Kick-off memo: narrow driverless pallet stacker

Our dealers lose orders in electronics and packaging plants because pallets enter the clean area through air showers that our stackers don't fit. We need a driverless fork stacker that takes a pallet from the warehouse, through the air shower, and sets it down on a station. We plan 150 a year at a middle price. Cost counts, but less than uptime.

**Load.** 600 kg at a load centre of 600 mm, lifted by 1,600 mm at 100 mm/s or more. Skids and open-bottom pallets are up to 650 mm wide and 1,200 mm deep. Their opening is 100 mm high and 590 mm wide between the outer feet, with a middle block of up to 145 mm.

**Air shower.** The doors are 800 mm wide and 2,000 mm high. Keep 50 mm free on each side. Truck and pallet together may be 1,900 mm long, so that both doors shut. The raised floor allows 500 kg for the truck without its load.

**Duty.** At least 1.3 m/s laden on the level, and ramps of 5 %, two metres long. It runs an eight-hour shift at 24 V with ten lifts an hour, and docks to charge without help. The structure should last 200,000 full lifts. Stations have level floors.

**People.** Staff walk the same aisles. Stop functions must reach PL d of ISO 13849, and the truck's next job must be readable from 3 m. No oil or grease may reach the floor.

**Service.** A dealer's fitter changes the battery and the drive tyre on site, with hand tools and a jack.

We are a steel fabrication shop with some turning. Our mill takes nothing longer than half a metre, and 150 a year won't pay for hard moulding tools.

The designer's answer:

**Carrying 600 kg with a 500 kg truck**

A counterbalanced truck is ruled out first. The load's moment about an axle at the fork heel is 600 kg × 600 mm. A body 562 mm deep has its weight about 280 mm from that axle, so it would need nearly 1,300 kg. The forks therefore travel over two support legs, with load wheels 1,190 mm behind the nose. The load centre lies at 1,162, just inside them, so the load never lifts the nose.

The pallet fixes the forks. They are 550 mm across, which leaves 20 mm to each outer foot. Lowered, their top is 90 mm high in a 100 mm opening. The load wheels are 74 mm across and sit 10 mm under the forks' top plates.

**One steered wheel between two casters**

Two fixed wheels driven at different speeds would turn the truck about their own axle and drag the load wheels sideways. Rollers this low under a fork have no room to swivel. One steered drive wheel, turning 90 degrees each way, lets the truck turn about the load wheels' axle instead. Two sprung casters steady the front corners.

The casters limit the drive. Their axes are 245 mm from the steering axis and they sweep a radius of 61. The end of the motor's encoder sweeps about 180, which leaves less than 10 mm at the height where they pass. A motor 10 mm longer would hit the right one.

The 750 W servo gives 2.39 N·m × 16 × 0.9 = 34 N·m at the wheel, or about 450 N at the 150 mm tyre. Rolling 1,030 kg at 2 % takes 200 N. A 5 % ramp adds 505 N, so it needs peak torque: 90 N·m gives 1,200 N. At 3,000 rpm the truck runs at 1.47 m/s. The spring-applied brake holds 6 × 16 / 0.075 = 1,280 N.

Steering needs about 4.7 kN × 0.6 × 20 mm = 56 N·m to turn a standing tyre. The 400 W servo gives 1.27 × 175 × 0.82 = 182 N·m, through a 35:1 gearbox and a 5:1 gear pair on a crossed roller bearing. The wheel's cables hang from an arm down through the bearing, where steering only twists them.

**A 1,600 mm lift under a 2,000 mm door**

With one stage, the carriage's upper roller would end at 1,975 mm and its rail at 2,010. That is already above the door, before any lidar looks over it. So an inner mast rises 800 mm, and two leaf chains double that at the forks. The outer mast ends at 1,735.

One central cylinder pushes the inner mast. The rod carries twice the payload and carriage, plus the inner mast: 2 × 6.5 + 0.5 = 13.5 kN. On a 50 mm bore that is 6.9 MPa, and the relief valve opens at 10. As a plain 40 mm strut 1,850 mm long, the rod would buckle at 76 kN, against 19.6 kN at relief pressure. The pump's 7.6 l/min raises the forks at 128 mm/s. A check valve holds the load, and a burst valve sits in the cylinder's foot. Each BL444 chain pulls 3.3 kN and breaks at 44.

Measured from the chains, the load's moment on the carriage is 5.9 kN × 632 mm = 3.7 kN·m. Rollers 245 mm apart take it with 7.6 kN each. Two 91 × 40 × 10 mast channels in S355 bend with 3.7 / 2 kN·m / 35,500 mm³ = 52 MPa. Where rollers press on the flanges the stress is higher, at an estimated 150 MPa.

**Fork heels**

Each fork is a channel of 6 mm S355, 170 × 70. At the heel 1.77 kN·m puts 115 MPa in its lower edge. A 10 mm doubler backs the inner flange there. The gap between the doublers is 190 mm, and their ends are bevelled to guide a 145 mm block.

**A frame that never goes on the mill**

Skirt, deck, bulkhead, legs and outer mast are one weldment of laser-cut plate, sawn hollow section and mast channel. At this volume cutting and welding need only jigs. The steering bearing and its gearbox need accurate seats, though, and the frame is too long for the mill. Both seats go in a loose steering plate of 276 × 234 × 15 mm, milled in one set-up and bolted on the deck. Shims between the top crossmember's arms and the uprights take up the frame's welding error and keep the uprights parallel.

Pins, hubs, chain wheels and cylinder parts are turned. The large cover and the sensor head are vacuum-formed ABS, since a forming tool is affordable where an injection mould isn't. Their walls need one degree of draft. The screen housing is mostly bent from 1.5 mm sheet steel.

**Seeing people and stopping**

A safety scanner in the nose looks past both front corners, and a rubber safety edge runs round the nose and flanks. Stop buttons sit on the nose and on each side by the mast. All of them feed a bought two-channel controller, which takes off the drives' torque, opens the main contactor and lets the brake close. With the forks above 300 mm, or travelling forks first, the truck is held to 0.3 m/s. Where only the edge guards, it moves at 0.05 m/s. At 0.1 it would stop in about 9 mm on the level, 5 before the brake bites and 4 after. With the usual safety factor that is 9 × 1.2 = 11 mm, more than the edge's 10 mm of overtravel, and at a ramp's foot the tyre's 0.9 kN of grip less 0.5 of slope brakes only a third as hard. The lower limit needs (2.5 + 3) × 1.2 = 7 mm there but slows tight turns.

The lidar stands on top, above the lowered mast. A 20 inch screen faces forward. Its glass is 252 mm high, enough for ten lines of 15 mm letters.

**Energy and wiring**

The 24 V, 180 Ah lithium iron phosphate battery weighs 40 kg. Lead at 30 Wh/kg would weigh 144 and take the truck past 500 kg. The battery allows 4,320 Wh / 8 h = 540 W on average. Ten lifts an hour take up to 100 W, rolling two thirds of the time 260 and the electronics 140, which makes 500 W. With a fifth of the charge kept back for the cells' life, as is usual, only 432 W remain. The truck must then dock for (500 − 432) × 8 / 2,400 = 0.23 hours within the shift. Two contact strips on the right side take the charging current and stay dead until the truck has docked.

Drives, fuses, computer and safety controller sit on one aluminium plate behind the cover. The fork sensors' cable follows the chains over its own pulley, and a spring keeps it taut.

**Assembly and service**

The frame, inner mast and carriage are welded and coated separately. Wheels come first, then the steering unit from above and the drive unit from below. The cylinder follows, and then inner mast and carriage together from the top. Chains, power pack, electrics, cover, screen and head come last.

With the cover off, the left side frame lifts out and the battery slides out sideways. With the truck jacked up, the drive wheel leaves through a 160 × 156 mm opening in the left side, behind a screwed door. The tyre is a press fit on its hub, so the fitter brings a spare hub with a new tyre on it.

**Check against the brief**

- 600 kg at 600 mm: met by calculation, at 6.9 of 10 MPa before friction and 8 with it, and at an estimated 150 of 355 MPa in the mast.
- Lift and speed: the speed is met, 128 mm/s against 100. The cylinder's stroke gives 2 × 800 = 1,600 mm, but the upper limit switch trips at 2 × 787 = 1,574. It must sit 13 mm higher, or only slow the pump.
- Pallet openings: met, with 8 to 10 mm of height (the lower limit switch trips with the forks at 92), 20 mm at each outer foot and 22 mm beside the block.
- Side clearance: met. The truck is 640 mm wide over its edge and the load 650, which leaves 75 mm, or 55 with the load 20 mm off centre, against 50.
- Height: met, 1,900 of 2,000 mm.
- Length: met, 1,711 mm bare and 1,811 with a 1,200 mm pallet, of 1,900.
- Mass: met by estimate, 430 of 500 kg with an empty skid and crates aboard.
- 24 V and travel speed: met, 1.47 m/s against 1.3.
- Ramp: to be tested. It needs 0.7 kN, and the tyre is estimated to grip with 0.9 at the ramp's foot.
- Eight-hour shift and unattended charging: to be tested, with the stop at the charger included.
- 200,000 lifts: to be tested. The mast straps are estimated at 280,000 (see the end) and the heel weld at 300,000.
- PL d: missed forks first, otherwise to be worked out from failure rates and diagnostic coverage, and tested as a complete circuit. Forks first, no safety-rated sensor looks ahead of the tips; there the truck relies on its 0.3 m/s limit and ordinary sensors. It must get a safety scanner for that direction; where one can see past a full pallet has to be worked out. The model that follows doesn't have it yet, and that holds up its release.
- Reading from 3 m: met from ahead of the truck, with letters of 3,000 / 200 = 15 mm.
- Clean floor: not met yet. A tray catches the steering grease, but its halves leave a 2 mm seam under the gears' mesh, which must be sealed. Nothing yet catches oil from the cylinder's breather, the hose or the power pack: drip trays must be added. The chains are open. They run on a dry lubricant instead of oil, and their wear with it has to be tested.
- Battery and tyre change: to be tested. The tyre is changed on site only as a complete wheel, since a new one needs a press. The battery's 40 kg call for a second person or a table at deck height.
- Price: not costed. The parts and the welding hours have to be priced at 150 a year before release.

The narrow track has its own price. Laden and fully raised, the truck tips at an estimated 4.5 degrees sideways, so it may lift on level floors only. Even the 5 % ramp is only 2.9 degrees, so the computer can enforce that: it lifts only at the stations on its map, and lowers the forks before it leaves them. The straps that tie the mast to the legs are 15 mm thick. At 10 mm they would carry an estimated 205 MPa at full load. For fillet welds of fatigue class 71 that means 2,000,000 × (71 / 205)³ = 83,000 lifts, while 205 × 10 / 15 = 137 MPa allows about 280,000. As 200,000 lifts allow no more than 153 MPa, the estimated stress must be confirmed by measurement. The carriage's notches for the straps reach the heel ribs, which leaves no room for a fillet on the inner side of their lowest 63 mm. A bevel weld 6 mm deep takes its place: even with 2 mm lost at the root it keeps 4 mm, against the 3.5 mm throat of a 5 mm fillet. Inside the forks' outer flanges the notches leave 4 mm of plate, so the fillet there is 4 mm and the one outside 6: their throats add up to 2.8 + 4.2 = 7 mm, as with 5 mm on both sides.

design.py (build123d, millimetres) builds the pieces and their assembly, and ends with product, the parts list, where each made piece names the folder of its shop programs. Its other words: bodies: what moves as one, the first standing still; joins: how the copies of a body hold; joints: a tree, each at 0 in the pose drawn; stops: copies that meet at the end of a range; couples: gears, screws, belts and cables; rolls: how it runs on the floor; springs: their two ends; cables: drawn only; order: each copy with the way it comes from, and how far; show: about six seconds of the product at work; along: threaded on before the wire is fixed; carries: the load of its use; yearly: how many are made in a year; spec: the ratings, loads, sizes and flows of such a product; drives: what moves each axis; tools: tool points with their payload; unit: two parts of one bought reducer or screw. Part 1 of 5:

FILE: design.py
"""Narrow driverless pallet stacker: 600 wide, 600 kg, 1,600 lift. The nose is at y = 0 and the forks point to +y."""

import functools
import math

from build123d import *


SIDES = (-1, 1)
UP, DOWN, FORE, AFT, LEFT, RIGHT = (0, 0, 1), (0, 0, -1), (0, -1, 0), (0, 1, 0), (-1, 0, 0), (1, 0, 0)
PITCH = {3: 0.5, 4: 0.7, 5: 0.8, 6: 1, 8: 1.25, 10: 1.5, 12: 1.75}
CLEAR = {3: 3.4, 4: 4.5, 5: 5.5, 6: 6.6, 8: 9, 10: 11, 12: 13.5}
FINE = 1  # pitch of the M12 and M18 sensor barrels
DRILL_POINT = 0.3  # height of a 118 degree point, per mm of diameter


def tan(degrees):
    return math.tan(math.radians(degrees))


def polar(radius, degrees):
    return radius * math.cos(math.radians(degrees)), radius * math.sin(math.radians(degrees))


def circle_of(count, diameter, first=0):
    return [polar(diameter / 2, first + 360 * k / count) for k in range(count)]


def grid(width, height, about=(0, 0)):
    return [(about[0] + i * width / 2, about[1] + j * height / 2) for i in SIDES for j in SIDES]


def pair(x, *heights):
    return [(side * x, height) for height in heights for side in SIDES]


def shifted(spots, by):
    return [(x + by[0], y + by[1]) for x, y in spots]


def front(y):
    """A face that looks toward the nose; its spots are (x, height)."""
    return Plane.XZ.offset(-y)


def level(z):
    return Plane.XY.offset(z)


def flank(x):
    """A face that looks to the right; its spots are (y, height)."""
    return Plane.YZ.offset(x)


# Base
HALF_WIDTH, NOSE_HALF, CORNER_Y, BODY_BACK = 300, 212, 115, 450
SKIRT_T, SKIRT_BEND, SKIRT_LOW, DECK = 6, 14, 30, 248
CORNER_ANGLE = math.degrees(math.atan2(CORNER_Y, HALF_WIDTH - NOSE_HALF))
SCANNER_W, SCANNER_HOOD, SCANNER_LOW, SCANNER_SHOULDER, SCANNER_TOP = 107, 86, 63, 103, 143
SCANNER_Y, SCANNER_BACK, SCANNER_PLUG = -5, 54, (44, 14, 30)  # its mirror turns ahead of the skirt, and sees 180 degrees, past both corners
SCANNER_FRONT, SCANNER_WINDOW = SCANNER_Y - SCANNER_HOOD / 2 - 1, (SCANNER_W + 4, SCANNER_TOP - SCANNER_LOW + 8)
SCANNER_FIXING, HOOD_FIXINGS = (SCANNER_LOW + SCANNER_SHOULDER) / 2, pair(47, -12)
SCANNER_EARS, SCANNER_SCREWS = pair(74, SCANNER_FIXING), pair(22, SCANNER_FIXING)
SONAR_ALONG, SONAR_Z = 98, 97
CHARGER_AT, CHARGER_WINDOW, CHARGER_SIZE, CHARGER_T, CHARGER_RAMP = (325, 186), (54, 40), (220, 76), 6, 20  # on the right side
CHARGER_STRIP, CHARGER_POLE = (130, 22), 19  # one strip above the other, so that a brush never wipes the wrong pole
CHARGER_SCREWS = shifted(pair(80, 0), CHARGER_AT)
WHEEL_DOOR_AT, WHEEL_WAY, WHEEL_DOOR, WHEEL_DOOR_T = (310, 138), (160, 156), (196, 172), 2  # the drive wheel comes out to the left
WHEEL_DOOR_SCREWS = grid(178, 120, WHEEL_DOOR_AT)
BUMPER_TOP, BUMPER_DEPTH, BUMPER_END = 50, 20, 440  # the skirt backs all of it, and it runs on along both flanks, which lead in a turn
BUMPER_TRIP, BUMPER_OVERTRAVEL = 4, 10  # how far it gives before it switches, and after
BUMPER_WAY, BUMPER_WAY_D = (-90, 41), 8  # for its lead
MARK_X, MARK_Z, MARK_SIZE, MARK_R, FILM_T = 128, 119, (44, 132), 8, 0.3
BULKHEAD_T, BULKHEAD_HALF, BULKHEAD_TOP = 10, 294, 795
BULKHEAD_FACE = BODY_BACK - BULKHEAD_T
DRIVE_PLATE_T = 15
UNDER_DECK = DECK - DRIVE_PLATE_T

# Legs and load wheels
LEG_X, LEG_W, LEG_H, LEG_WALL, LEG_R, LEG_LOW, LEG_END = 195, 100, 50, 5, 8, 28, 1130
LEG_TOP = LEG_LOW + LEG_H
LOAD_WHEEL_Y, LOAD_WHEEL_D, LOAD_WHEEL_W = 1190, 74, 90  # 10 under the lowered fork
CHEEK_T, CHEEK_REACH, CHEEK_R, CHEEK_TOP = 10, 190, 20, 31
AXLE_D, AXLE_PLAY, SPACER_D, SPACER_W = 20, 0.02, 26, 4.5  # a wheel and its spacers float by 1 between the welded cheeks
CLIP_T, CLIP_GROOVE_W, CLIP_GROOVE_D = 1.2, 1.3, 19  # circlip DIN 471, 20 x 1.2
BEARING_6204, BEARING_6004 = (20, 47, 14, 28.6), (20, 42, 12, 27)  # bore, outside, width, inner ring
SEAT_PRESS = 0.015  # N7: the outer rings turn under load
AXLE_R = (AXLE_D - AXLE_PLAY) / 2
CHEEK_BACK, CHEEK_X, LOAD_AXLE_HALF = CHEEK_R + 6, (LEG_W + CHEEK_T) / 2, LEG_W / 2 + CHEEK_T + 3
SET_GROOVE_D, SET_GROOVE_W = 18, 6.5  # a set screw in each cheek holds the axle; the grooves take up the welding's tolerance
LOAD_AXLE = [(AXLE_R - 1, -LOAD_AXLE_HALF), (AXLE_R, 1 - LOAD_AXLE_HALF), (AXLE_R, LOAD_AXLE_HALF - 1), (AXLE_R - 1, LOAD_AXLE_HALF)]
LOAD_AXLE_GROOVES = [(SET_GROOVE_D, side * CHEEK_X - SET_GROOVE_W / 2, SET_GROOVE_W) for side in SIDES]
SPACER_OUTSIDE = [(SPACER_D / 2, 0), (SPACER_D / 2, SPACER_W)]
SPACER_INSIDE = [(AXLE_D / 2 + 0.1, 0), (AXLE_D / 2 + 0.1, SPACER_W)]

# Steered drive wheel and casters
STEER_Y, STEER_RANGE = 255, 90
WHEEL_D, WHEEL_W, HUB_D, HUB_WEB = 150, 60, 110, 8
SLEW_BORE, SLEW_RACE, SLEW_D, SLEW_H, SLEW_RECESS = 80, 124, 165, 22, 2  # crossed roller ring RU124G, whose rings are flush
SLEW_INNER_SHOULDER, SLEW_OUTER_SHOULDER, SLEW_COUNTERBORE, GEAR_LAND = 114, 134, (9.5, 5.4), 2  # gear and plate each bear on one ring only
SLEW_INNER_SCREWS, SLEW_OUTER_SCREWS = circle_of(10, 97, 18), circle_of(10, 148, 18)  # M5
STEER_PLATE_T, STEER_PLATE_HALF, STEER_PLATE_LEFT, STEER_PLATE_RIGHT, STEER_PLATE_NOSE = 15, 117, -104, 172, (90, 56)  # it carries both seats of the steering gears
STEER_PLATE_TOP, STEER_PLATE_SCREWS = DECK + STEER_PLATE_T, grid(130, 204)
MODULE, GEAR_TEETH, PINION_TEETH, BACKLASH, GEAR_W, PINION_W = 2, 100, 20, 0.12, 22, 24
STEER_RATIO, STEER_GEARBOX_RATIO, WHEEL_RATIO = GEAR_TEETH / PINION_TEETH, 35, 16
PINION_X = MODULE * (GEAR_TEETH + PINION_TEETH) / 2
SLEW_LOW = DECK + SLEW_RECESS - SLEW_H
GEAR_TOP = SLEW_LOW - GEAR_LAND
GEAR_LOW = GEAR_TOP - GEAR_W
GEAR_TIP, PINION_TIP = MODULE * (GEAR_TEETH / 2 + 1), MODULE * (PINION_TEETH / 2 + 1)
GEAR_BORE, GEAR_PILOT, GEAR_SEAT = 40, 50, GEAR_W + GEAR_LAND
GEAR_OUTSIDE = [(GEAR_PILOT / 2 - 0.65, -3), (GEAR_PILOT / 2 - 0.15, -2.5), (GEAR_PILOT / 2 - 0.15, 0), (GEAR_TIP, 0), (GEAR_TIP, GEAR_W),
                (SLEW_INNER_SHOULDER / 2, GEAR_W), (SLEW_INNER_SHOULDER / 2, GEAR_SEAT),
                (SLEW_BORE / 2 - 0.02, GEAR_SEAT), (SLEW_BORE / 2 - 0.02, GEAR_SEAT + 3), (SLEW_BORE / 2 - 1, GEAR_SEAT + 4)]
GEAR_INSIDE = [(GEAR_BORE / 2 + 1, -3), (GEAR_BORE / 2, -2), (GEAR_BORE / 2, GEAR_SEAT + 3), (GEAR_BORE / 2 + 1, GEAR_SEAT + 4)]
PINION_BORE, PINION_HUB_D, PINION_L, KEY_W, KEYWAY_TO, PINION_SET_Z = 16, 32, 38, 5, 10.3, 31  # key DIN 6885, 5 x 5
PINION_LOW = GEAR_LOW + 1
PINION_OUTSIDE = [(PINION_TIP, 0), (PINION_TIP, PINION_W), (PINION_HUB_D / 2, PINION_W), (PINION_HUB_D / 2, PINION_L - 1), (PINION_HUB_D / 2 - 1, PINION_L)]
PINION_INSIDE = [(PINION_BORE / 2, 0), (PINION_BORE / 2, PINION_L - 0.5), (PINION_BORE / 2 + 0.5, PINION_L)]
DOWEL_D, DOWEL_HOLE, DOWEL_L, STOP_RADIUS, STOP_ANGLE, FLAG_DEPTH = 10, 9.96, 28, 89, 99, 12  # the dowels meet at 92.6 degrees
FLAG_AT, ZERO_SWITCH_AT = polar(STOP_RADIUS, 180), polar(STOP_RADIUS + 2, 180)
SWITCH_GAP = 2  # half of the proximity switches' range; their threads set it
STEER_STOPS = [polar(STOP_RADIUS, 180 + side * STOP_ANGLE) for side in SIDES]
PILOT_D, GEARBOX_SCREWS, GEARBOX_H, SERVO_SCREWS = 60, grid(70, 70), 92, circle_of(4, 70, 45)
BRACKET_T, BRACKET_X, BRACKET_HALF, BRACKET_LOW = 15, 46, 66, SKIRT_LOW
BRACKET_TOP_T, BRACKET_REACH, BRACKET_D = 14, (-72, 88), 186  # it turns in the gear guard's hole
GUSSET_T, GUSSET_Y, GUSSET_REACH, GUSSET_KNEE, GUSSET_TOE = 8, 52, -44, (26, 137), (40, 103)  # one on each side of the tyre's crown
BRACKET_BEVEL, MOTOR_FRAME = 22, 90  # plate, reducer and motor stay as high off the floor as the skirt
BRACKET_SCREWS = [(x, side * y) for x, y in ((-58, 48), (74, 26)) for side in SIDES]
BRACKET_CABLE_Z, BRACKET_CABLE_SLOT = 164, (44, 18)
TROUGH_LOW, TROUGH_HALF, TROUGH_EAR, TROUGH_L, TROUGH_X = 156.5, 25.5, 44, 56, 10  # keeps the motor's cables off the tyre
TROUGH_SCREWS = [(TROUGH_X, side * 35) for side in SIDES]
ARM_T, ARM_W, ARM_Z, ARM_LIP, ARM_HOLE, ARM_SCREWS = 3, 56, 700, 42, (24, 42), pair(14, 672)  # 500 of free cable below it twist by 180 degrees a metre
KING_CABLES = {"release": (5, -14), "motor": (11, -2), "brake": (5, 8), "encoder": (5, 14)}  # diameter, and place behind the steering axis
RELEASE_REACH, RELEASE_ANGLE, RELEASE_BEND = 85, 120, 40  # the brake's release arm, and the least radius of the Bowden cable that pulls it
REDUCER_SCREWS, MOTOR_SCREWS, HUB_SCREWS = [polar(50, angle) for angle in (-20, 20, 70, 110, 160, 200)], circle_of(4, 100, 45), circle_of(5, 52, 90)
GUARD_T, GUARD_LOW, GUARD_HALF, GUARD_DEPTH, GUARD_EAR, GUARD_HOLE, GUARD_SCREWS = 1.5, GEAR_LOW - 5, 150, 110, 22, 193, pair(162, 55)
HUB_PILOT, HUB_BORE, TYRE_PRESS = 32, 88, 0.15
HUB_OUTSIDE = [(HUB_D / 2 - 1, 0), ((HUB_D + TYRE_PRESS) / 2, 3), ((HUB_D + TYRE_PRESS) / 2, WHEEL_W - 1), (HUB_D / 2 - 1, WHEEL_W)]
HUB_INSIDE = [(HUB_PILOT / 2 + 0.02, 0), (HUB_PILOT / 2 + 0.02, HUB_WEB - 0.5), (HUB_PILOT / 2 + 0.5, HUB_WEB), (HUB_BORE / 2, HUB_WEB), (HUB_BORE / 2, WHEEL_W - 1),
              (HUB_BORE / 2 + 1, WHEEL_W)]
CASTER_X, CASTER_Y, CASTER_D, CASTER_W, CASTER_TRAIL, CASTER_NECK, CASTER_SCREWS = 228, 165, 75, 36, 22, 100, grid(70, 70)
CASTER_PRELOAD, CASTER_FULL, CASTER_TRAVEL = 250, 400, 10  # N, N and mm: the foot of a 5 % ramp takes 5.6, the tyre's squash 1, and its wear 2
CASTER_PLATE, CASTER_SHIM_T, CASTER_SHIMS = (90, 90), 2, 2  # a shim comes out on each side for every 2 that the tyre's radius wears
CASTER_TOP = UNDER_DECK - CASTER_SHIMS * CASTER_SHIM_T
DECK_WINDOW, DECK_PINION_WAY = 200, 56  # round the slewing bearing with its stops, and round the pinion
DECK_WAY_D, DECK_WAYS = 32, [(-66, 395), (-15, 409), (-30, 45), (241, 260)]  # hose, rear cables, nose cables, charging and height switch cables
WAY_R, TRIM_T, TRIM_LIP, SHEET_WAY_D, LEAD_WAY_D = 8, 1.5, 2, 26, 10  # every cable way in steel or aluminium is lined with rubber

# Mast
MAST_HALF, MAST_TOP, RAIL_TRACK, RAIL_W, RAIL_WALL = 245, 1735, 71, 40, 10  # a combined roller of size 4.055 asks for a track of 70.8 +- 0.5
RAIL_DEPTH = RAIL_TRACK + 2 * RAIL_WALL
MAST_Y, MAST_BACK = BODY_BACK + RAIL_DEPTH / 2, BODY_BACK + RAIL_DEPTH
CROSS_T, CROSS_FRONT, CROSS_LOW, CROSS_TOP, CROSS_HEEL, CROSS_DIP, CROSS_DIP_HALF = 10, 330, 1631, 1727, 1608, 1683, 166
CROSS_BOLT_Z, SHIM_T, SHIM_SIZE = 1686, 1, (80, 76)  # shims of 0.5 to 2 are chosen to leave the uprights parallel
CROSS_HALF, CROSS_ROW_Y, CROSS_BOLT_PITCH, CROSS_SCREW_PITCH = MAST_HALF + SHIM_T + CROSS_T, 22, 48, 38
CROSS_BOLTS = [(MAST_Y - CROSS_ROW_Y, CROSS_BOLT_Z + side * CROSS_BOLT_PITCH / 2) for side in SIDES]
CROSS_SCREWS = [(MAST_Y + CROSS_ROW_Y, CROSS_BOLT_Z + side * CROSS_SCREW_PITCH / 2) for side in SIDES]  # countersunk, for the heel ribs pass over them
CROSS_HOLES = CROSS_BOLTS + CROSS_SCREWS
LIFTING_EYE_AT, LIFTING_EYE_D = (400, 1698), 26  # for a crane's shackles; the head's rear screws are driven through them
CROSS_ANTENNA = (-112, 1664)
STRAP_T, STRAP_W, STRAP_TOP, STRAP_TAIL = 15, 80, 266, 700  # its tail spreads the mast's moment along the leg
SEAT_T, SEAT_BORE, SEAT_END = 20, 25, 62  # its ends are cut back for the carriage's ribs
SEAT_TOP = LEG_LOW + SEAT_T
TIE_T, TIE_LOW, TIE_TOP = 10, 905, 1120
DUCT_T, DUCT_DEPTH, DUCT_W, DUCT_LOW, DUCT_TOP, DUCT_SCREWS = 1.5, 16, 36, 1300, 1600, [(464, 1340), (464, 1560)]

# Inner mast, chains and carriage, all as lowered
STROKE, RAISED = 800, 50  # the truck travels with its rod 50 out and its forks 100 up
INNER_HALF, INNER_LOW, INNER_TOP, INNER_ROLLERS = 198, 85, 1215, (130, 830)
RUNNING_GAP = 3  # between bulkhead and inner mast, and between inner mast and carriage
INNER_Y = MAST_Y + RUNNING_GAP
LOWER_TIE_T, LOWER_TIE_LOW, LOWER_TIE_H, LOWER_TIE_Y, TOP_TIE_T = 6, 88, 50, 454, 15
ROLLER_D, ROLLER_FROM, ROLLER_TO, ROLLER_RACE_D, STUB_D, STUB_L = 70.1, 10.5, 33.5, 48, 35, 8  # combined roller 4.055; a plug weld fills the hole behind its stub
ROLLER_REACH = 36.7  # an eccentric sets the side roller from 36 to 37.5
CROSSHEAD_W, CROSSHEAD_DEPTH, CROSSHEAD_LOW, CROSSHEAD_SCREWS, SOCKET_D, SOCKET_DEPTH = 80, 50, 1110, pair(26, 0), 22, 28
ROD_TIP_D, ROD_TIP_L, ROD_EYE_D, ROD_SCREW_Z = 20, 37, 9, 14  # the rod floats by 1 all round, so that the rollers take the load's moment
BALL_SEAT_D, BALL_SEAT_H, BALL_SEAT_R, BALL_BORES, BALL_CENTRE = 36, 12, 27, (21, 23.2), -18.5  # DIN 6319 C and D for M20
CHAIN_H, CHAIN_GAP, STRAND_Y = 12, 21, 35  # leaf chain BL444, pitch 12.7; anchors and fork cable stand 35 before and behind the axle
SHEAVE_Z, SHEAVE_TREAD, SHEAVE_FLANGE, SHEAVE_RIB = 1167, 64, 80, 37  # ISO 4347: a tread of five pitches; 8 under the top tie, the flanges keep a slack chain on
CHAIN_RADIUS = (SHEAVE_TREAD + CHAIN_H) / 2
SHEAVE_W = 2 * BEARING_6004[2] + SPACER_W  # a rib between the bearings locates the wheel both ways
SHEAVE_X = CROSSHEAD_W / 2 + SPACER_W
CHAIN_X = SHEAVE_X + SHEAVE_W / 2
SHEAVE_STACK = SHEAVE_X + SHEAVE_W + SPACER_W
SHEAVE_OUTSIDE = [(SHEAVE_FLANGE / 2 - 0.5, 0), (SHEAVE_FLANGE / 2, 0.5), (SHEAVE_FLANGE / 2, SHEAVE_W - 0.5), (SHEAVE_FLANGE / 2 - 0.5, SHEAVE_W)]
SHEAVE_SEAT = (BEARING_6004[1] - SEAT_PRESS) / 2
SHEAVE_INSIDE = [(SHEAVE_SEAT + 0.5, 0), (SHEAVE_SEAT, 0.5), (SHEAVE_SEAT, BEARING_6004[2]), (SHEAVE_RIB / 2, BEARING_6004[2])]
SHEAVE_INSIDE += [(r, SHEAVE_W - z) for r, z in reversed(SHEAVE_INSIDE)]
SHEAVE_GROOVES, TREAD_CORNER = [(SHEAVE_TREAD, (SHEAVE_W - CHAIN_GAP) / 2, CHAIN_GAP)], 0.5
PULLEY_D, PULLEY_W, PULLEY_PLAY, FORK_CABLE_D = 74, 20, 0.2, 4  # the cable bends at nearly 9 diameters
PULLEY_X = SHEAVE_STACK + PULLEY_PLAY + PULLEY_W / 2
PULLEY_OUTSIDE = [(PULLEY_D / 2 - 1, 0), (PULLEY_D / 2, 1), (PULLEY_D / 2, PULLEY_W - 1), (PULLEY_D / 2 - 1, PULLEY_W)]
PULLEY_INSIDE = [(AXLE_D / 2 + 0.1, 0), (AXLE_D / 2 + 0.1, PULLEY_W)]
PULLEY_GROOVES = [(2 * STRAND_Y - FORK_CABLE_D, PULLEY_W / 2 - 3, 6)]
KEEPER_T, KEEPER_R, KEEPER_HALF, KEEPER_HORN, KEEPER_THREAD, KEEPER_SCREWS = 10, PULLEY_D / 2 + 1, 42, 20, 13, pair(32, 0)  # shuts the pulley's groove
SPRING_WIRE, SPRING_D, SPRING_COILS, SPRING_FREE, SPRING_L = 1, 10, 40, 56, 72  # pulls the fork cable with 5 N, and 13 at the chains' limit of wear
SPRING_ASIDE, POST_EYE, GRIP_EYE = 10, 10, 4
CHAIN_CLIPS = (-SHEAVE_STACK - CLIP_GROOVE_W, SHEAVE_STACK + PULLEY_W + 2 * PULLEY_PLAY)
CHAIN_AXLE = [(AXLE_R - 1, -SHEAVE_STACK - 5), (AXLE_R, -SHEAVE_STACK - 4), (AXLE_R, SHEAVE_STACK + PULLEY_W + 4), (AXLE_R - 1, SHEAVE_STACK + PULLEY_W + 5)]
CHAIN_AXLE_GROOVES = [(CLIP_GROOVE_D, z, CLIP_GROOVE_W) for z in CHAIN_CLIPS]
BLOCK_T, BLOCK_LOW, BLOCK_HALF, BLOCK_DEPTH, BLOCK_SCREW_X, U_BOLT_R = 25, 977, 128, 30, 115, 34
BLOCK_Z = BLOCK_LOW + BLOCK_T / 2
LUG_T, LUG_LOW, LUG_FROM, LUG_FRONT, WIRE_AT = 20, 200, 42, 498, (118, 506)
ANCHOR_HEAD, ANCHOR_NECK, ANCHOR_HOLE, NUT_12 = 36, 35, 12.5, 10.8  # the carriage's anchors take up 24 of chain wear
CABLE_GLAND, CABLE_GLAND_PITCH = 12, 1.5
CARRIAGE_T, CARRIAGE_HALF, CARRIAGE_TOP, CARRIAGE_ROLLERS = 15, 285, 430, (130, 375)
CARRIAGE_FACE = INNER_Y + RAIL_DEPTH / 2 + RUNNING_GAP
HEEL_Y = CARRIAGE_FACE + CARRIAGE_T
SIDE_PLATE_T, SIDE_PLATE_X, SIDE_PLATE_FRONT, SIDE_PLATE_LOW = 15, 151, 466, 90
SIDE_PLATE_TOP = INNER_TOP - STROKE - 10  # the cylinder ends the lift before the carriage meets the top tie
RIB_T, RIB_X, RIB_DEPTH, RIB_TOP = 15, 265, 55, 270  # carries the moment of each fork's outer flange
INNER_RIB_X, INNER_RIB_DEPTH, INNER_RIB_WAY = 100, 30, (CARRIAGE_FACE - 10, 128)  # and of its inner one
FORK_L, FORK_W, FORK_H, FORK_T, FORK_TOP, FORK_X = 1100, 170, 70, 6, 90, 190  # for open-bottom pallets, 550 across
FORK_BEND, FORK_TAPER, FORK_NOSE, FORK_TIP_W, NOSE_H, NOSE_LEAD = 10, 320, 150, 60, 32, 35
TIP_LAND, TIP_BEVEL = 1.5, 15  # a lead-in under the pallet's deck
DOUBLER_T, DOUBLER_L, DOUBLER_H, DOUBLER_FLAT, DOUBLER_END, DOUBLER_Z = 10, 220, 60, 70, 20, 56  # backs each fork's inner flange at the heel
DOUBLER_LAND, DOUBLER_BEVEL = 3, 20  # a lead-in for the pallet's middle block; the weld bead fills the step
CONDUIT, CONDUIT_WALL, CONDUIT_R, CONDUIT_FROM, CONDUIT_TO, CONDUIT_Z, LEAD_X = 12, 1.5, 2.5, 70, 900, 58, 127  # keeps a tip sensor's lead off the leg
CONDUIT_X = FORK_X - FORK_W / 2 + FORK_T + CONDUIT / 2
PALLET_SENSOR_AT, PALLET_SENSOR_SUNK = (60, 104), 5  # the pallet stops on the steel round it
LIMIT_SWITCHES = [(140, LOWER_TIE_LOW + 1), (110, LOWER_TIE_LOW + LOWER_TIE_H + STROKE - 13)]  # the low one trips with the forks at 92
SAFE_SWITCH_AT = (INNER_HALF - RAIL_W / 2, INNER_LOW + 105)  # the right inner upright covers it until the forks are 300 up
ENCODER_AT, ENCODER_SCREWS = (100, 488), [(-34, 0), (34, 0)]
BULKHEAD_WAYS = [(-66, 76), (100, 74)]  # hose, height encoder
TIE_SLOTS, TIE_SLOT, FORK_CABLE_Z = pair(73, 984), (52, 88), 1064  # room for a spanner at the anchors; the fork cable passes the window above

# Lift cylinder, single acting, with heights as lowered
BARREL_D, BORE_D, ROD_D, COLLAR_D, BARREL_LOW, BARREL_TOP, LAP = 60, 50, 40, 64, 104, 1016, 6
PORT_Z, PORT_FLAT, PORT_D, PORT_PITCH, PORT_DEPTH, OIL_WAY = 28, 28, 16.662, 1.337, 13, 10  # G3/8
PORT_FLAT_W, PORT_CORE, PORT_CORE_DEPTH = 28, 15.25, 24
FOOT_H = BARREL_LOW - SEAT_TOP
FOOT = [(SEAT_BORE / 2 - 1.1, -15), (SEAT_BORE / 2 - 0.1, -14), (SEAT_BORE / 2 - 0.1, 0), (COLLAR_D / 2, 0), (COLLAR_D / 2, FOOT_H),
        (BORE_D / 2 - 0.25, FOOT_H), (BORE_D / 2 - 0.25, FOOT_H + LAP - 1), (BORE_D / 2 - 1.25, FOOT_H + LAP)]
GLAND_THREAD, GLAND_PITCH, GLAND_LOW, GLAND_SHOULDER, GLAND_L = 55, 1.5, 1030, 46, 60
COLLAR_LOW, COLLAR_BORE = BARREL_TOP - LAP, 52  # the seal passes the breather's hole without touching it
BARREL_L = BARREL_TOP - BARREL_LOW
BARREL_INSIDE = [(BORE_D / 2, 0), (BORE_D / 2, BARREL_L - 5), (COLLAR_BORE / 2 + 0.4, BARREL_L)]  # a lead-in of 16 degrees for the seal
COLLAR_L = GLAND_LOW + GLAND_SHOULDER - COLLAR_LOW
COLLAR_RELIEF, GLAND_RELIEF, GLAND_THREAD_FROM = (56, 42, 5), (52, 42, 4), 24  # diameter, from, width
COLLAR_OUTSIDE = [(COLLAR_D / 2, 0), (COLLAR_D / 2, COLLAR_L - 0.5), (COLLAR_D / 2 - 0.5, COLLAR_L)]
COLLAR_INSIDE = [(BARREL_D / 2 + 0.15, 0), (BARREL_D / 2 + 0.15, LAP), (COLLAR_BORE / 2, LAP), (COLLAR_BORE / 2, 38), (COLLAR_BORE / 2 + 0.7, COLLAR_RELIEF[1]),
                 (GLAND_THREAD / 2, COLLAR_RELIEF[1]), (GLAND_THREAD / 2, COLLAR_L)]
GLAND_OUTSIDE = [(COLLAR_BORE / 2 - 1, 0), (COLLAR_BORE / 2 - 0.04, 2), (COLLAR_BORE / 2 - 0.04, GLAND_THREAD_FROM), (GLAND_THREAD / 2 - 1, GLAND_THREAD_FROM),
                 (GLAND_THREAD / 2, GLAND_THREAD_FROM + 1),
                 (GLAND_THREAD / 2, GLAND_SHOULDER), (COLLAR_D / 2, GLAND_SHOULDER), (COLLAR_D / 2, GLAND_L - 1), (COLLAR_D / 2 - 1, GLAND_L)]
WIPER_GROOVE, WIPER_MOUTH = (48, 53, 5), 45.5  # ISO 6195 type A, for a rod of 40
GLAND_INSIDE = [(ROD_D / 2 + 0.5, 0), (ROD_D / 2 + 0.04, 1), (ROD_D / 2 + 0.04, GLAND_L - 3), (WIPER_MOUTH / 2, GLAND_L - 3), (WIPER_MOUTH / 2, GLAND_L)]
SEAL_GROOVE, SPANNER_HOLES, SPANNER_DEPTH, BREATHER_Z = (40, 20, 7), pair(28, 0), 5, 16
PISTON_LOW = BARREL_LOW + LAP
PISTON_L = GLAND_LOW - STROKE - PISTON_LOW  # its long tail ends the stroke and keeps the guides apart
PISTON_SOCKET, PISTON_WEB, PISTON_BORE, SEAL_WASHER_T = 30, 15, 22, 1.5
PISTON_OUTSIDE = [(22, 0), (23, 1), (23, 12), (BORE_D / 2 - 0.15, 15), (BORE_D / 2 - 0.15, 43), (23, 46), (23, PISTON_L)]
PISTON_INSIDE = [(PISTON_BORE / 2, 0), (PISTON_BORE / 2, PISTON_L - PISTON_SOCKET - PISTON_WEB), (CLEAR[12] / 2, PISTON_L - PISTON_SOCKET - PISTON_WEB),
                 (CLEAR[12] / 2, PISTON_L - PISTON_SOCKET), (ROD_D / 2 + 0.04, PISTON_L - PISTON_SOCKET), (ROD_D / 2 + 0.04, PISTON_L - 0.5), (ROD_D / 2 + 0.5, PISTON_L)]
ROD_LOW = PISTON_LOW + PISTON_L - PISTON_SOCKET
ROD_L, ROD_THREAD = CROSSHEAD_LOW - BALL_SEAT_H - ROD_LOW, 24
ROD = [(ROD_D / 2 - 1, 0), (ROD_D / 2, 3), (ROD_D / 2, ROD_L - 4), (ROD_D / 2 - 1.5, ROD_L), (ROD_TIP_D / 2, ROD_L), (ROD_TIP_D / 2, ROD_L + ROD_TIP_L - 1),
       (ROD_TIP_D / 2 - 1, ROD_L + ROD_TIP_L)]

# White cover
COVER_WALL, COVER_DRAFT, COVER_LOW, COVER_TOP, COVER_BACK, SHOULDER_R = 3, 1, 250, 793, BODY_BACK - 2, 30
COVER_NOSE, COVER_CREASE, COVER_CORNER = 4, (212, 14), (294, 112)
BAND_TOP, BAND_PROUD = 299, 3
# height, how far the nose stands forward, radius of the crease, radius of the corner
COVER_ROWS = [(220, BAND_PROUD, 20, 25), (BAND_TOP, BAND_PROUD, 20, 25), (BAND_TOP + 6, 0, 20, 25), (820, 0, 90, 56)]
SCOOP_LOW, SCOOP_TILT, SCOOP_HALF, SCOOP_L, SCOOP_FLARE = 560, 6.5, (98, 128), 260, 37
COVER_ROOF = Plane((0, 0, COVER_TOP)).rotated((COVER_DRAFT, 0, 0))
SCOOP = Plane((0, COVER_NOSE, SCOOP_LOW), x_dir=RIGHT, z_dir=(0, *polar(1, 180 - SCOOP_TILT)))
PANEL_FACE = SCOOP.shift_origin(SCOOP.from_local_coords((0, 183, 0)))
PANEL_T, PANEL_SIZE, PANEL_BOW, PANEL_SCREWS, PANEL_WINDOW = 2, (228, 86), 5, grid(208, 62), (182, 70)
GASKET_T, WASHER_T, SQUEEZED = 2, 1, 0.75  # rubber under the panel and the head's screws takes up the formed walls' tolerance
BUTTON_D, STOP_AT, KEY_AT, START_AT, SOCKET_AT = 22.5, (-72, 15), (-28, 17), (-28, -17), (37, 17)
BUTTONS = [STOP_AT, KEY_AT, START_AT, SOCKET_AT]
LID_T, LID = 2, [(172, 52, 60), (238, 128, 40), (238, COVER_BACK, 3)]
LID_SCREWS = pair(140, 85) + pair(205, 195)  # in front of the screen housing
HATCH_AT, HATCH_SIZE, COVER_NOTCH = (0, 275), (360, 230), (254, 400, 22)  # notch: x, from y, width
LENS_ALONG, LENS_Z, LENS_LEAN, LENS_SIZE, LENS_T, LENS_WALL, LENS_ROOM = 83, 564, 5, (28, 164), 7, 3, 4.5
LENS_SCREWS, LAMP_BOARD, BOARD_T, LAMP_WAY, LAMP_WAY_D = [(0, -74), (0, 74)], (20, 130), 1.6, (0, -56), 10
BAND_FILM, CORNER_FILM, FILM_Z = (128, 40), (106, 40), 277
RED_FILM_ENDS = (-287, -192)  # on the left corner the film runs on round the crease
SIDE_FRAME_T, SIDE_FRAME_FRONT, SIDE_FRAME_TOP, SIDE_FRAME_BAR = 8, 160, 755, 36  # they lift out, for the battery and the power pack
TONGUE_W, TONGUE_L, TONGUE_Y, TONGUE_Z, TONGUE_PLAY = 30, 12, 185, 320, 0.5
FRAME_LUG_T, FRAME_LUG_L, FRAME_LUG_H = 10, 70, 24  # the power pack slides out under it
FRAME_SCREWS = [(y, SIDE_FRAME_TOP - FRAME_LUG_H / 2) for y in (382, 402)]
COVER_SCREWS, COVER_HOLE, COVER_WASHER = [(y, z) for y in (178, 420) for z in (330, 735)], 7, (5.3, 15, 1.2)  # the holes let the ABS grow
DOOR_AT, DOOR_WAY, DOOR_SIZE = (299, 580), (190, 260), (274, 284)  # left: the battery's plug; right: brake release, hand lowering and oil filler
DOOR_SCREWS = shifted(pair(121, 0), DOOR_AT)

# Screen housing
HOOD_T, HOOD_FRONT, HOOD_HALF, HOOD_LOW, HOOD_EAVE, HOOD_CHAMFER, HOOD_RISE, HOOD_ARCH, HOOD_BEND = 1.5, 220, 273, 803, 1254, 30, 24, 2300, 6
HOOD_OPENING, HOOD_BROW, SCREEN_LOW, SEAM = 242, 1213, 850, 1
HOOD_PATH = [(HOOD_HALF, HOOD_LOW), (HOOD_HALF, HOOD_EAVE), (HOOD_HALF - HOOD_CHAMFER, HOOD_EAVE + HOOD_CHAMFER), (0, HOOD_EAVE + HOOD_CHAMFER + HOOD_RISE)]
SCREEN_Z, BEZEL, GLASS, SCREEN_CASE, SCREEN_DEPTH, BEZEL_T = 1033, (476, 289), (448, 252), (440, 240), 44, 6
LCD, LCD_T = (464, 273), 14  # the 20 inch module behind the glass
SCREEN_SCREWS, VESA = pair(127, 1193), grid(100, 100)  # VESA 100
RAIL_T, RAIL_SIZE, RAIL_Z, RAIL_NOTCH = 4, (300, 52), 1210, (136, 32)  # the notch clears the screen's bracket
BACK_T, BACK_LOW, BACK_FLANGE, BACK_SCREWS = 2, 806, 26, pair(190, 920, 1105)  # it reaches down to the lid, and keeps hands out of the mast
BACK_WAY, BACK_WAY_SIZE = (226, 1224), (32, 76)
HOOD_SCREWS, FLOOR_SCREWS = [(424, 890), (424, 1210)], pair(120, SCREEN_LOW + 15)
CLINCH = {4: (5.4, 7.9, 2), 6: (8.7, 11, 4)}  # self-clinching nuts: shank, body, height
MARKER_AT, MARKER_SCREWS = (262, 1097), [(0, -25), (0, 25)]
SIDE_STOP_AT = (380, MARKER_AT[1])  # a stop button on each flank, behind the marker lamp and beside the mast

# Sensor head
HEAD_WALL, HEAD_FRONT, HEAD_BACK, HEAD_LOW, HEAD_TOP, HEAD_EAVE, HEAD_EDGE = 2.5, 240, 430, 1686, 1848, 1790, 7
HEAD_HALF, HEAD_CROWN_HALF, HEAD_FACE_HALF, HEAD_FACET = 160, 82, 94, 24
SLOT_Z, SLOT_SIZE, LIDAR_Y, LIDAR_HOLE, LIDAR_LOW, BEACON_LOW, BEACON_TOP = 1797, (21, 74), 308, 70, 1780, 1851, 1893
SHELF_T, SHELF_HALF, SHELF_FRONT, SHELF_SCREWS = 4, 152, 268, [(x, CROSS_FRONT + CROSS_T / 2) for x in (-110, 0, 110)]
SHELF_TOP, SHELF_THREAD = CROSS_DIP + SHELF_T, 11
HEAD_SCREWS, HEAD_ANTENNA, HEAD_WAY = [(290, 1705), (400, 1705)], (-60, 1760), (110, 390)
POST_T, POST_Y, POST_HALF, POST_TOP, POST_SCREWS, POST_WAY = 4, 270, 38, 1836, pair(22, 298), (0, 1720)
CAMERA_SCREWS, LIDAR_SCREWS = [(0, SLOT_Z - 22.5), (0, SLOT_Z + 22.5)], pair(25, 1795, 1825)

# Battery, power pack and electrical plate
BATTERY_AT, BATTERY_SIZE, TRAY_T, TRAY_LIP, TRAY_SCREWS = (-194, 280), (170, 296, 400), 2, 25, [(0, -40), (0, 100)]
BATTERY_TOP = DECK + TRAY_T + BATTERY_SIZE[2]
BATTERY_PLUG_AT, BATTERY_PLUG_SIZE, BATTERY_PLUG_NOSE = (-55, 25), (54, 60, 28), (44, 20, 18)  # where its halves meet
PLUG_GRIP = 0.06
CLAMP_T, CLAMP_W, CLAMP_LIP, PAD_T, PAD_SQUEEZED = 3, 50, 34, 6, 4
CLAMP_LOW = BATTERY_TOP + PAD_SQUEEZED
CLAMP_SCREWS = shifted(pair(14, 0), (BATTERY_AT[0], CLAMP_LOW + 22))
PACK_AT, PACK_SCREWS, PACK_PLATE_T, PACK_PLATE_SCREWS = (150, 538), pair(41, 0), 10, pair(72, 34, 170)  # two M10, 82 apart
PLATE_T, PLATE_Y, PLATE_HALF, PLATE_TOP, PLATE_FOOT, PLATE_SCREWS = 5, 98, 232, 695, 34, [(x, 80) for x in (-220, 18, 220)]  # nothing stands over these screws
BOARD_SIZE, BOARD_AT, BOARD_SCREWS, STANDOFF_L = (160, 100), (120, 468), grid(150, 90), 12
# centre on the plate, case (width, height, depth), screws
GEAR_ON_PLATE = {"Computer": ((115, 612), (170, 110, 52), grid(186, 80)), "Safety controller": ((130, 335), (130, 90, 50), pair(73, 0)),
                 "Traction drive": ((-170, 385), (84, 150, 40), [(0, -83), (0, 83)]), "Steering drive": ((-60, 385), (70, 130, 36), [(0, -73), (0, 73)]),
                 "Contactor": ((-90, 590), (50, 70, 52), pair(33, 0)), "Main fuse": ((-185, 590), (34, 90, 22), [(0, -53), (0, 53)]),
                 "Branch fuses": ((-10, 535), (34, 60, 36), [(0, -38), (0, 38)]),
                 "Converter": ((130, 400), (130, 90, 36), pair(73, 0)), "Minus bar": ((-55, 632), (70, 36, 26), pair(43, 0)),
                 "Release lever": ((170, 585), (30, 90, 16), pair(23, -37, 90))}  # its screws come through above and below the computer
BEHIND_PLATE = ("Converter", "Minus bar", "Release lever")
HANDLE_PIVOT, HANDLE_L, HANDLE_W, HANDLE_T, HANDLE_SWING = (20, 25), 100, 12, 8, 90  # the release lever's handle, which latches past centre
SPEAKER_AT, SPEAKER_D, SPEAKER_H, SPEAKER_SCREWS, SPEAKER_PLUG = (100, 45), 50, 20, pair(33, 0), (-22, 13)  # under the deck, sounding toward the floor
EAR_T, EAR_EDGE = 3, 7
PLATE_WAYS = {"power": ((-116, 672), (76, 22)), "data": ((0, 672), (24, 22)), "motor": ((12, 358), (30, 182))}
# Each unit's sockets: the side of the case, the place along that side, and the height over the plate.
# Each has 40 or more before it to take its plug or lug; once the cover is on, 27 or more are left, and the plugs that face it are angled.
TOP, LOW, WEST, EAST, FACE = (0, 1, 0), (0, -1, 0), (-1, 0, 0), (1, 0, 0), (0, 0, 1)
SOCKET_SIZE, SOCKET_L = 12, 8
SOCKETS = {"Main fuse": {"battery": (FACE, 25, 0), "out": (LOW, 11, 12), "tap": (WEST, 25, 12)},
           "Contactor": {"in": (LOW, -13, 12), "pump": (TOP, -5, 36), "drives": (EAST, 25, 26), "coil": (EAST, -20, 44)},
           "Branch fuses": {"in": (TOP, 10, 26), "traction": (WEST, 5, 26), "steering": (WEST, -15, 24)},
           "Minus bar": {"battery": (FACE, 0, 0), "pump": (WEST, -11, 15), "traction": (EAST, -11, 15), "steering": (LOW, 0, 15), "converter": (LOW, -22, 15)},
           "Traction drive": {"plus": (TOP, 25, 26), "minus": (TOP, -25, 26), "motor": (LOW, 25, 26), "encoder": (LOW, -25, 26), "bus": (FACE, 25, 0), "safety": (FACE, -25, 0)},
           "Steering drive": {"plus": (TOP, -15, 24), "bus": (TOP, 15, 24), "bus out": (FACE, 25, 0), "motor": (EAST, 37, 24), "encoder": (EAST, 53, 24),
                              "height": (EAST, -29, 24), "minus": (EAST, -45, 24), "safety": (FACE, -45, 0)},
           "Converter": {"plus": (TOP, 20, 22), "minus": (TOP, 50, 22), "computer": (WEST, 34, 22), "board": (WEST, 16, 22), "safety": (WEST, -30, 22)},
           "Safety controller": {"traction": (FACE, 25, 0), "steering": (FACE, 5, 0), "scanner": (WEST, -30, 42), "bumper": (WEST, -14, 42), "brake": (WEST, -14, 16),
                                 "contactor": (WEST, 14, 42), "stop": (WEST, 32, 42), "board": (TOP, 30, 42), "supply": (EAST, 20, 22),
                                 "height": (EAST, -30, 22), "release": (EAST, -20, 42), "side stops": (EAST, 36, 42)},
           "Release lever": {"cable": (TOP, 0, 9), "switch": (WEST, 0, 9)},
           "Computer": {"drives": (LOW, -70, 38), "scanner": (LOW, -50, 38), "board": (LOW, 62, 38), "supply": (EAST, -18, 22), "battery": (WEST, 22, 38),
                        "pendant": (TOP, -45, 28),
                        "display": (TOP, -5, 28), "lidar": (TOP, 15, 28), "camera": (TOP, 35, 28), "antenna": (TOP, 55, 28), "second antenna": (TOP, 73, 28)}}
PLUG_H = 7
BOARD_PLUGS = {**{label: (x, 41) for label, x in (("safety", -48), ("speaker", -21), ("left strip", -6), ("right strip", 9), ("markers", 24), ("high limit", 40), ("bus", 57))},
               **{label: (x, -41) for label, x in (("pack", -52), ("zero", -32), ("low limit", -17), ("forks", 1), ("left corner", 33), ("right corner", 48), ("supply", 63))}}

# The load: Euro crates on a plastic skid
CRATE, CRATE_PITCH, CRATE_FOOT, CRATE_COUNT, CRATE_RIBS = (400, 600), 160, 10, 9, (-150, -52, 52, 150)
SKID, SKID_DECK, SKID_FEET = (650, 620), 20, 100  # the opening of an EN 13698-1 pallet
LOAD_Y = HEEL_Y + 4 + SKID[1] / 2

NOSE_CORNER = {side: Plane((side * NOSE_HALF, 0, 0), x_dir=(*polar(1, side * CORNER_ANGLE), 0), z_dir=(*polar(1, side * CORNER_ANGLE - 90), 0)) for side in SIDES}
FACET_ANGLE = math.degrees(math.atan2(COVER_CORNER[1] - COVER_CREASE[1], COVER_CORNER[0] - COVER_CREASE[0]))
FACET_L = math.dist(COVER_CREASE, COVER_CORNER)
FACET = {side: Plane((side * COVER_CREASE[0], COVER_CREASE[1], 0), x_dir=(*polar(1, side * FACET_ANGLE), 0), z_dir=(*polar(1, side * FACET_ANGLE - 90), 0)) for side in SIDES}
LENS_FACE = {side: Plane(FACET[side].location * Location((side * LENS_ALONG, LENS_Z, 0), (0, 0, -side * LENS_LEAN))) for side in SIDES}
BOW = COVER_CREASE[1] - COVER_NOSE
BOW_R = (COVER_CREASE[0] ** 2 + BOW ** 2) / (2 * BOW)


def drafted(side, x, y):
    """The outer face of a side wall that passes (x, y) and opens toward the back; its spots are (y, height) on the right and (-y, height) on the left."""
    turn = side * (90 - COVER_DRAFT)
    return Plane((side * (x - y * tan(COVER_DRAFT)), 0, 0), x_dir=(*polar(1, turn), 0), z_dir=(*polar(1, turn - 90), 0))


def upright(side, x):
    """The same, without draft."""
    return Plane((side * x, 0, 0), x_dir=(0, side, 0), z_dir=(side, 0, 0))


def handed(side, spots):
    return [(side * y, z) for y, z in spots]


COVER_SIDE = {side: drafted(side, *COVER_CORNER) for side in SIDES}
HEAD_SIDE = {side: drafted(side, HEAD_HALF, HEAD_FRONT) for side in SIDES}


# ---------------------------------------------------------------- Sketches and features that many pieces share

ON_TOP, HANGING = (Align.CENTER, Align.CENTER, Align.MIN), (Align.CENTER, Align.CENTER, Align.MAX)


def outline(*corners):
    """A sketch through corners (x, y); a third number rounds that corner."""
    with BuildSketch() as sketch:
        Polygon(*[corner[:2] for corner in corners], align=None)
        for corner in corners:
            if len(corner) > 2:
                fillet(sketch.vertices().sort_by_distance((*corner[:2], 0))[0], corner[2])
    return sketch.sketch


def both_halves(*corners):
    """The corners of a right half, followed by their mirror images."""
    return [*corners, *[(-x, *rest) for x, *rest in reversed(corners) if x]]


def beside(path, distance):
    """The path moved to its left, with mitred corners."""
    ways = [(Vector(*b) - Vector(*a)).normalized() for a, b in zip(path, path[1:])]
    lefts = [Vector(-way.Y, way.X) for way in ways]
    mitres = [lefts[0], *[(a + b) / (1 + a.dot(b)) for a, b in zip(lefts, lefts[1:])], lefts[-1]]
    return [(x + distance * mitre.X, y + distance * mitre.Y) for (x, y), mitre in zip(path, mitres)]


def strip(path, thickness, radius):
    """The section of bent sheet that lies to the left of a path; radius is the inside one, for all bends or for each."""
    other, near, far = beside(path, thickness), [], []
    radii = radius if isinstance(radius, list) else [radius] * (len(path) - 2)
    for a, b, c, inner, r in zip(path, path[1:], path[2:], other[1:], radii):
        turns_left = (b[0] - a[0]) * (c[1] - b[1]) > (b[1] - a[1]) * (c[0] - b[0])
        near.append((*b, r + thickness * turns_left))
        far.append((*inner, r + thickness * (not turns_left)))
    return outline(path[0], *near, path[-1], other[-1], *reversed(far), other[0])


def rounded(size, radius, at=(0, 0)):
    with BuildSketch() as sketch:
        with Locations(at):
            RectangleRounded(*size, radius)
    return sketch.sketch


def half_section(outside, inside=None):
    """What a lathe leaves, from lists of (radius, z) with z rising."""
    inside = inside or [(0, outside[0][1]), (0, outside[-1][1])]
    return Plane.XZ * outline(*outside, *reversed(inside))


def circles(diameter, spots):
    with Locations(*spots):
        Circle(diameter / 2, mode=Mode.SUBTRACT)


def seats(face, spots, height=0):
    """Places on a face, each with its z pointing out of it."""
    return [face.location * Pos(*spot, height) for spot in spots]


def seats_behind(face, spots, depth=0):
    """Places on the far side of a face, each with its z pointing away."""
    return [place * Rot(180, 0, 0) for place in seats(face, spots, -depth)]


def holes(diameter, places, depth):
    with Locations(*places):
        Cylinder(diameter / 2, depth, align=HANGING, mode=Mode.SUBTRACT)


def through(diameter, places, thickness):
    holes(diameter, [place * Pos(0, 0, 1) for place in places], thickness + 2)


def blind(diameter, places, depth):
    """Drilled holes that end in the drill's point."""
    holes(diameter, places, depth)
    with Locations(*[place * Pos(0, 0, -depth) for place in places]):
        Cone(0, diameter / 2, diameter * DRILL_POINT, align=HANGING, mode=Mode.SUBTRACT)


def core(size):
    """The tap drill for a coarse thread."""
    return math.ceil(round((size - PITCH[size]) * 10, 3)) / 10

def tapped(size, places, depth):
    """Blind threads, drilled three pitches deeper."""
    blind(core(size), places, depth + 3 * PITCH[size])
    holes(size, places, depth)


def countersunk(size, places, thickness):
    through(CLEAR[size], places, thickness)
    with Locations(*places):
        Cone(0, 1.12 * size, 1.12 * size, align=HANGING, mode=Mode.SUBTRACT)


def grooves(rows, to_diameter):
    """Square grooves (root diameter, from z, width), open toward another diameter."""
    for root, z, width in rows:
        revolve(half_section([(root / 2, z), (root / 2, z + width)], [(to_diameter / 2, z), (to_diameter / 2, z + width)]), Axis.Z, mode=Mode.SUBTRACT)


def disc(diameter, z0, z1, at=(0, 0), mode=Mode.ADD):
    with Locations((*at, z0)):
        Cylinder(diameter / 2, z1 - z0, align=ON_TOP, mode=mode)


def slab(size, z0, z1, at=(0, 0), radius=0, mode=Mode.ADD):
    if radius:
        extrude(level(z0) * rounded(size, radius, at), z1 - z0, mode=mode)
    else:
        with Locations((*at, z0)):
            Box(*size, z1 - z0, align=ON_TOP, mode=mode)


def hexagon(flats, z0, z1, mode=Mode.ADD):
    extrude(level(z0) * outline(*circle_of(6, flats / math.cos(math.pi / 6))), z1 - z0, mode=mode)


def spur_teeth(teeth):
    """Involute teeth of 20 degrees, one of them centred on +x."""
    pitch_r = MODULE * teeth / 2
    base_r, root_r, tip_r = pitch_r * math.cos(math.radians(20)), pitch_r - 1.25 * MODULE, pitch_r + MODULE
    foot_r = max(base_r, root_r)

    def unwound(r):
        angle = math.acos(min(base_r / r, 1))
        return math.tan(angle) - angle

    def flank_at(r, middle, side):
        return polar(r, middle + side * math.degrees((math.pi * MODULE / 2 - BACKLASH) / (2 * pitch_r) + unwound(pitch_r) - unwound(r)))

    with BuildSketch() as sketch:
        with BuildLine():
            for k in range(teeth):
                middle, following = 360 * k / teeth, 360 * (k + 1) / teeth
                for side in SIDES:
                    ThreePointArc(*[flank_at(r, middle, side) for r in (foot_r, (foot_r + tip_r) / 2, tip_r)])
                    if foot_r > root_r:
                        Line(flank_at(root_r, middle, side), flank_at(foot_r, middle, side))
                Line(flank_at(tip_r, middle, -1), flank_at(tip_r, middle, 1))
                Line(flank_at(root_r, middle, 1), flank_at(root_r, following, -1))
        make_face()
    return sketch.sketch


# ---------------------------------------------------------------- Frame: one MIG weldment

SKIRT_PATH = both_halves((NOSE_HALF, 0), (HALF_WIDTH, CORNER_Y), (HALF_WIDTH, BODY_BACK))
SKIRT_PATH = SKIRT_PATH[3:] + SKIRT_PATH[:3]
SONAR_SEATS = [seats(NOSE_CORNER[side], [(side * SONAR_ALONG, SONAR_Z)])[0] for side in SIDES]
SKIRT_THREADS = seats(flank(HALF_WIDTH), CHARGER_SCREWS) + seats_behind(flank(-HALF_WIDTH), WHEEL_DOOR_SCREWS)


def make_skirt():
    with BuildPart() as skirt:
        extrude(level(SKIRT_LOW) * strip(SKIRT_PATH, SKIRT_T, SKIRT_BEND), DECK - SKIRT_LOW)
        extrude(front(0) * rounded(SCANNER_WINDOW, 5, (0, SCANNER_SHOULDER)), -SKIRT_T, mode=Mode.SUBTRACT)
        extrude(flank(HALF_WIDTH) * rounded(CHARGER_WINDOW, 5, CHARGER_AT), -SKIRT_T, mode=Mode.SUBTRACT)
        extrude(flank(-HALF_WIDTH) * rounded(WHEEL_WAY, 10, WHEEL_DOOR_AT), SKIRT_T, mode=Mode.SUBTRACT)
        through(BUMPER_WAY_D, seats(front(0), [BUMPER_WAY]), SKIRT_T)
        through(CLEAR[4], seats(front(0), SCANNER_EARS), SKIRT_T)
        through(5, SKIRT_THREADS, SKIRT_T)
        through(18, SONAR_SEATS, SKIRT_T)
    return skirt.part


def make_wheel_door():
    with BuildPart() as door:
        with BuildSketch():
            add(rounded(WHEEL_DOOR, 10, WHEEL_DOOR_AT))
            circles(CLEAR[5], WHEEL_DOOR_SCREWS)
        extrude(amount=WHEEL_DOOR_T)
    return door.part


STEER_AT, GEARBOX_AT = (0, STEER_Y), (PINION_X, STEER_Y)
CASTER_HOLES = [spot for side in SIDES for spot in shifted(CASTER_SCREWS, (side * CASTER_X, CASTER_Y))]
GUARD_HOLES = [(x, STEER_Y + side * y) for side in SIDES for x, y in GUARD_SCREWS]
STEER_PLATE_HOLES = shifted(STEER_PLATE_SCREWS, STEER_AT)
DECK_THREADS = {4: shifted(SPEAKER_SCREWS, SPEAKER_AT), 5: GUARD_HOLES, 6: PLATE_SCREWS + shifted(TRAY_SCREWS, BATTERY_AT), 8: CASTER_HOLES, 10: STEER_PLATE_HOLES}


def tongue_notches(y, at, length):
    """Notches in a plate's side edges, for the tongues of the side frames, which pass there at y."""
    root = COVER_CORNER[0] + (y - COVER_CORNER[1]) * tan(COVER_DRAFT) - COVER_WALL - SIDE_FRAME_T - TONGUE_PLAY
    with Locations(*pair(root + TONGUE_L / 2, at)):
        Rectangle(TONGUE_L, length + 4 * TONGUE_PLAY, mode=Mode.SUBTRACT)


def make_drive_plate():
    _, _, _, crease, corner, _ = beside(SKIRT_PATH, SKIRT_T)
    with BuildPart() as plate:
        with BuildSketch():
            add(outline(*both_halves((*crease, SKIRT_BEND + 10), (*corner, SKIRT_BEND + 10), (corner[0], BULKHEAD_FACE))))
            tongue_notches(TONGUE_Y - TONGUE_W / 2, TONGUE_Y, TONGUE_W)
            circles(DECK_WINDOW, [STEER_AT])
            add(rounded((PINION_X, DECK_PINION_WAY), 20, ((PINION_X + DECK_PINION_WAY) / 2, STEER_Y)), mode=Mode.SUBTRACT)
            circles(DECK_WAY_D, DECK_WAYS)
            for size, spots in DECK_THREADS.items():
                circles(size, spots)
        extrude(amount=DRIVE_PLATE_T)
    return plate.part


def make_caster_shim():
    with BuildPart() as shim:
        with BuildSketch():
            add(rounded(CASTER_PLATE, 10))
            circles(CLEAR[8], CASTER_SCREWS)
        extrude(amount=CASTER_SHIM_T)
    return shim.part


BULKHEAD_THREADS = {6: CLAMP_SCREWS + ARM_SCREWS, 8: shifted(PACK_PLATE_SCREWS, PACK_AT)}


def make_bulkhead():
    with BuildPart() as bulkhead:
        with BuildSketch():
            add(outline(*both_halves((BULKHEAD_HALF, LEG_LOW), (BULKHEAD_HALF, BULKHEAD_TOP, SHOULDER_R))))
            tongue_notches(BULKHEAD_FACE, TONGUE_Z + TONGUE_L / 2 + 1, TONGUE_W + TONGUE_L + 2)
            circles(DECK_WAY_D, BULKHEAD_WAYS)
            circles(12, LIMIT_SWITCHES[:1])
            circles(18, [SAFE_SWITCH_AT])
            circles(RAIL_WALL, pair(LEG_X, LEG_LOW + LEG_H / 2))  # vents of the legs
            for size, spots in BULKHEAD_THREADS.items():
                circles(size, spots)
        extrude(amount=BULKHEAD_T)
    return bulkhead.part


def make_side_frame():
    back = BULKHEAD_FACE - 1
    length, height = back - SIDE_FRAME_FRONT, SIDE_FRAME_TOP - DECK
    with BuildPart() as frame:
        with BuildSketch():
            add(outline((SIDE_FRAME_FRONT, DECK), (back, DECK), (back, SIDE_FRAME_TOP), (SIDE_FRAME_FRONT, SIDE_FRAME_TOP, 10)))
            add(rounded((length - 2 * SIDE_FRAME_BAR, height - 2 * SIDE_FRAME_BAR), 30, (SIDE_FRAME_FRONT + length / 2, DECK + height / 2)), mode=Mode.SUBTRACT)
            add(rounded((TONGUE_W, 2 * TONGUE_L), 3, (TONGUE_Y, DECK)))
            add(rounded((2 * (COVER_BACK - back), TONGUE_W), 3, (back, TONGUE_Z)))
            circles(5, COVER_SCREWS)
            circles(4, DOOR_SCREWS)
            circles(6, FRAME_SCREWS)
        extrude(amount=SIDE_FRAME_T)
    return frame.part


def make_frame_lug():
    back, low = BULKHEAD_FACE - 0.3, SIDE_FRAME_TOP - FRAME_LUG_H
    with BuildPart() as lug:
        with BuildSketch():
            add(outline((back - FRAME_LUG_L, low, 5), (back, low), (back, SIDE_FRAME_TOP), (back - FRAME_LUG_L, SIDE_FRAME_TOP, 5)))
            circles(CLEAR[6], FRAME_SCREWS)
        extrude(amount=FRAME_LUG_T)
    return lug.part


def make_leg():
    with BuildPart() as leg:
        with BuildSketch():
            RectangleRounded(LEG_W, LEG_H, LEG_R)
            RectangleRounded(LEG_W - 2 * LEG_WALL, LEG_H - 2 * LEG_WALL, LEG_R - LEG_WALL, mode=Mode.SUBTRACT)
        extrude(amount=LEG_END - BODY_BACK)
    return leg.part


CHEEK_SET_SEAT = seats(flank(CHEEK_BACK), [(0, CHEEK_T / 2)])


def make_wheel_cheek():
    with BuildPart() as cheek:
        with BuildSketch():
            add(outline((-CHEEK_REACH, -3, 5), (-50, -CHEEK_R, 20), (CHEEK_BACK, -CHEEK_R, CHEEK_R - 4), (CHEEK_BACK, CHEEK_TOP, CHEEK_R), (-CHEEK_REACH, CHEEK_TOP, 5)))
            circles(AXLE_D, [(0, 0)])
        extrude(amount=CHEEK_T)
        holes(5, CHEEK_SET_SEAT, CHEEK_BACK)
    return cheek.part


def rail_section():
    """Mast channel 91 x 40 x 10: its back on the axis, its flanges toward +y."""
    half = RAIL_DEPTH / 2
    return outline(*both_halves((half, 0), (half, RAIL_W), (half - RAIL_WALL, RAIL_W), (half - RAIL_WALL, RAIL_WALL)))


def web_seats(spots, low):
    """Places on the back of a rail that stands on z = low, from spots (y, height)."""
    return seats(front(0), [(y - MAST_Y, z - low) for y, z in spots])


def cross_seats(side):
    return web_seats([(MAST_Y + side * (y - MAST_Y), z) for y, z in CROSS_HOLES], LEG_TOP)
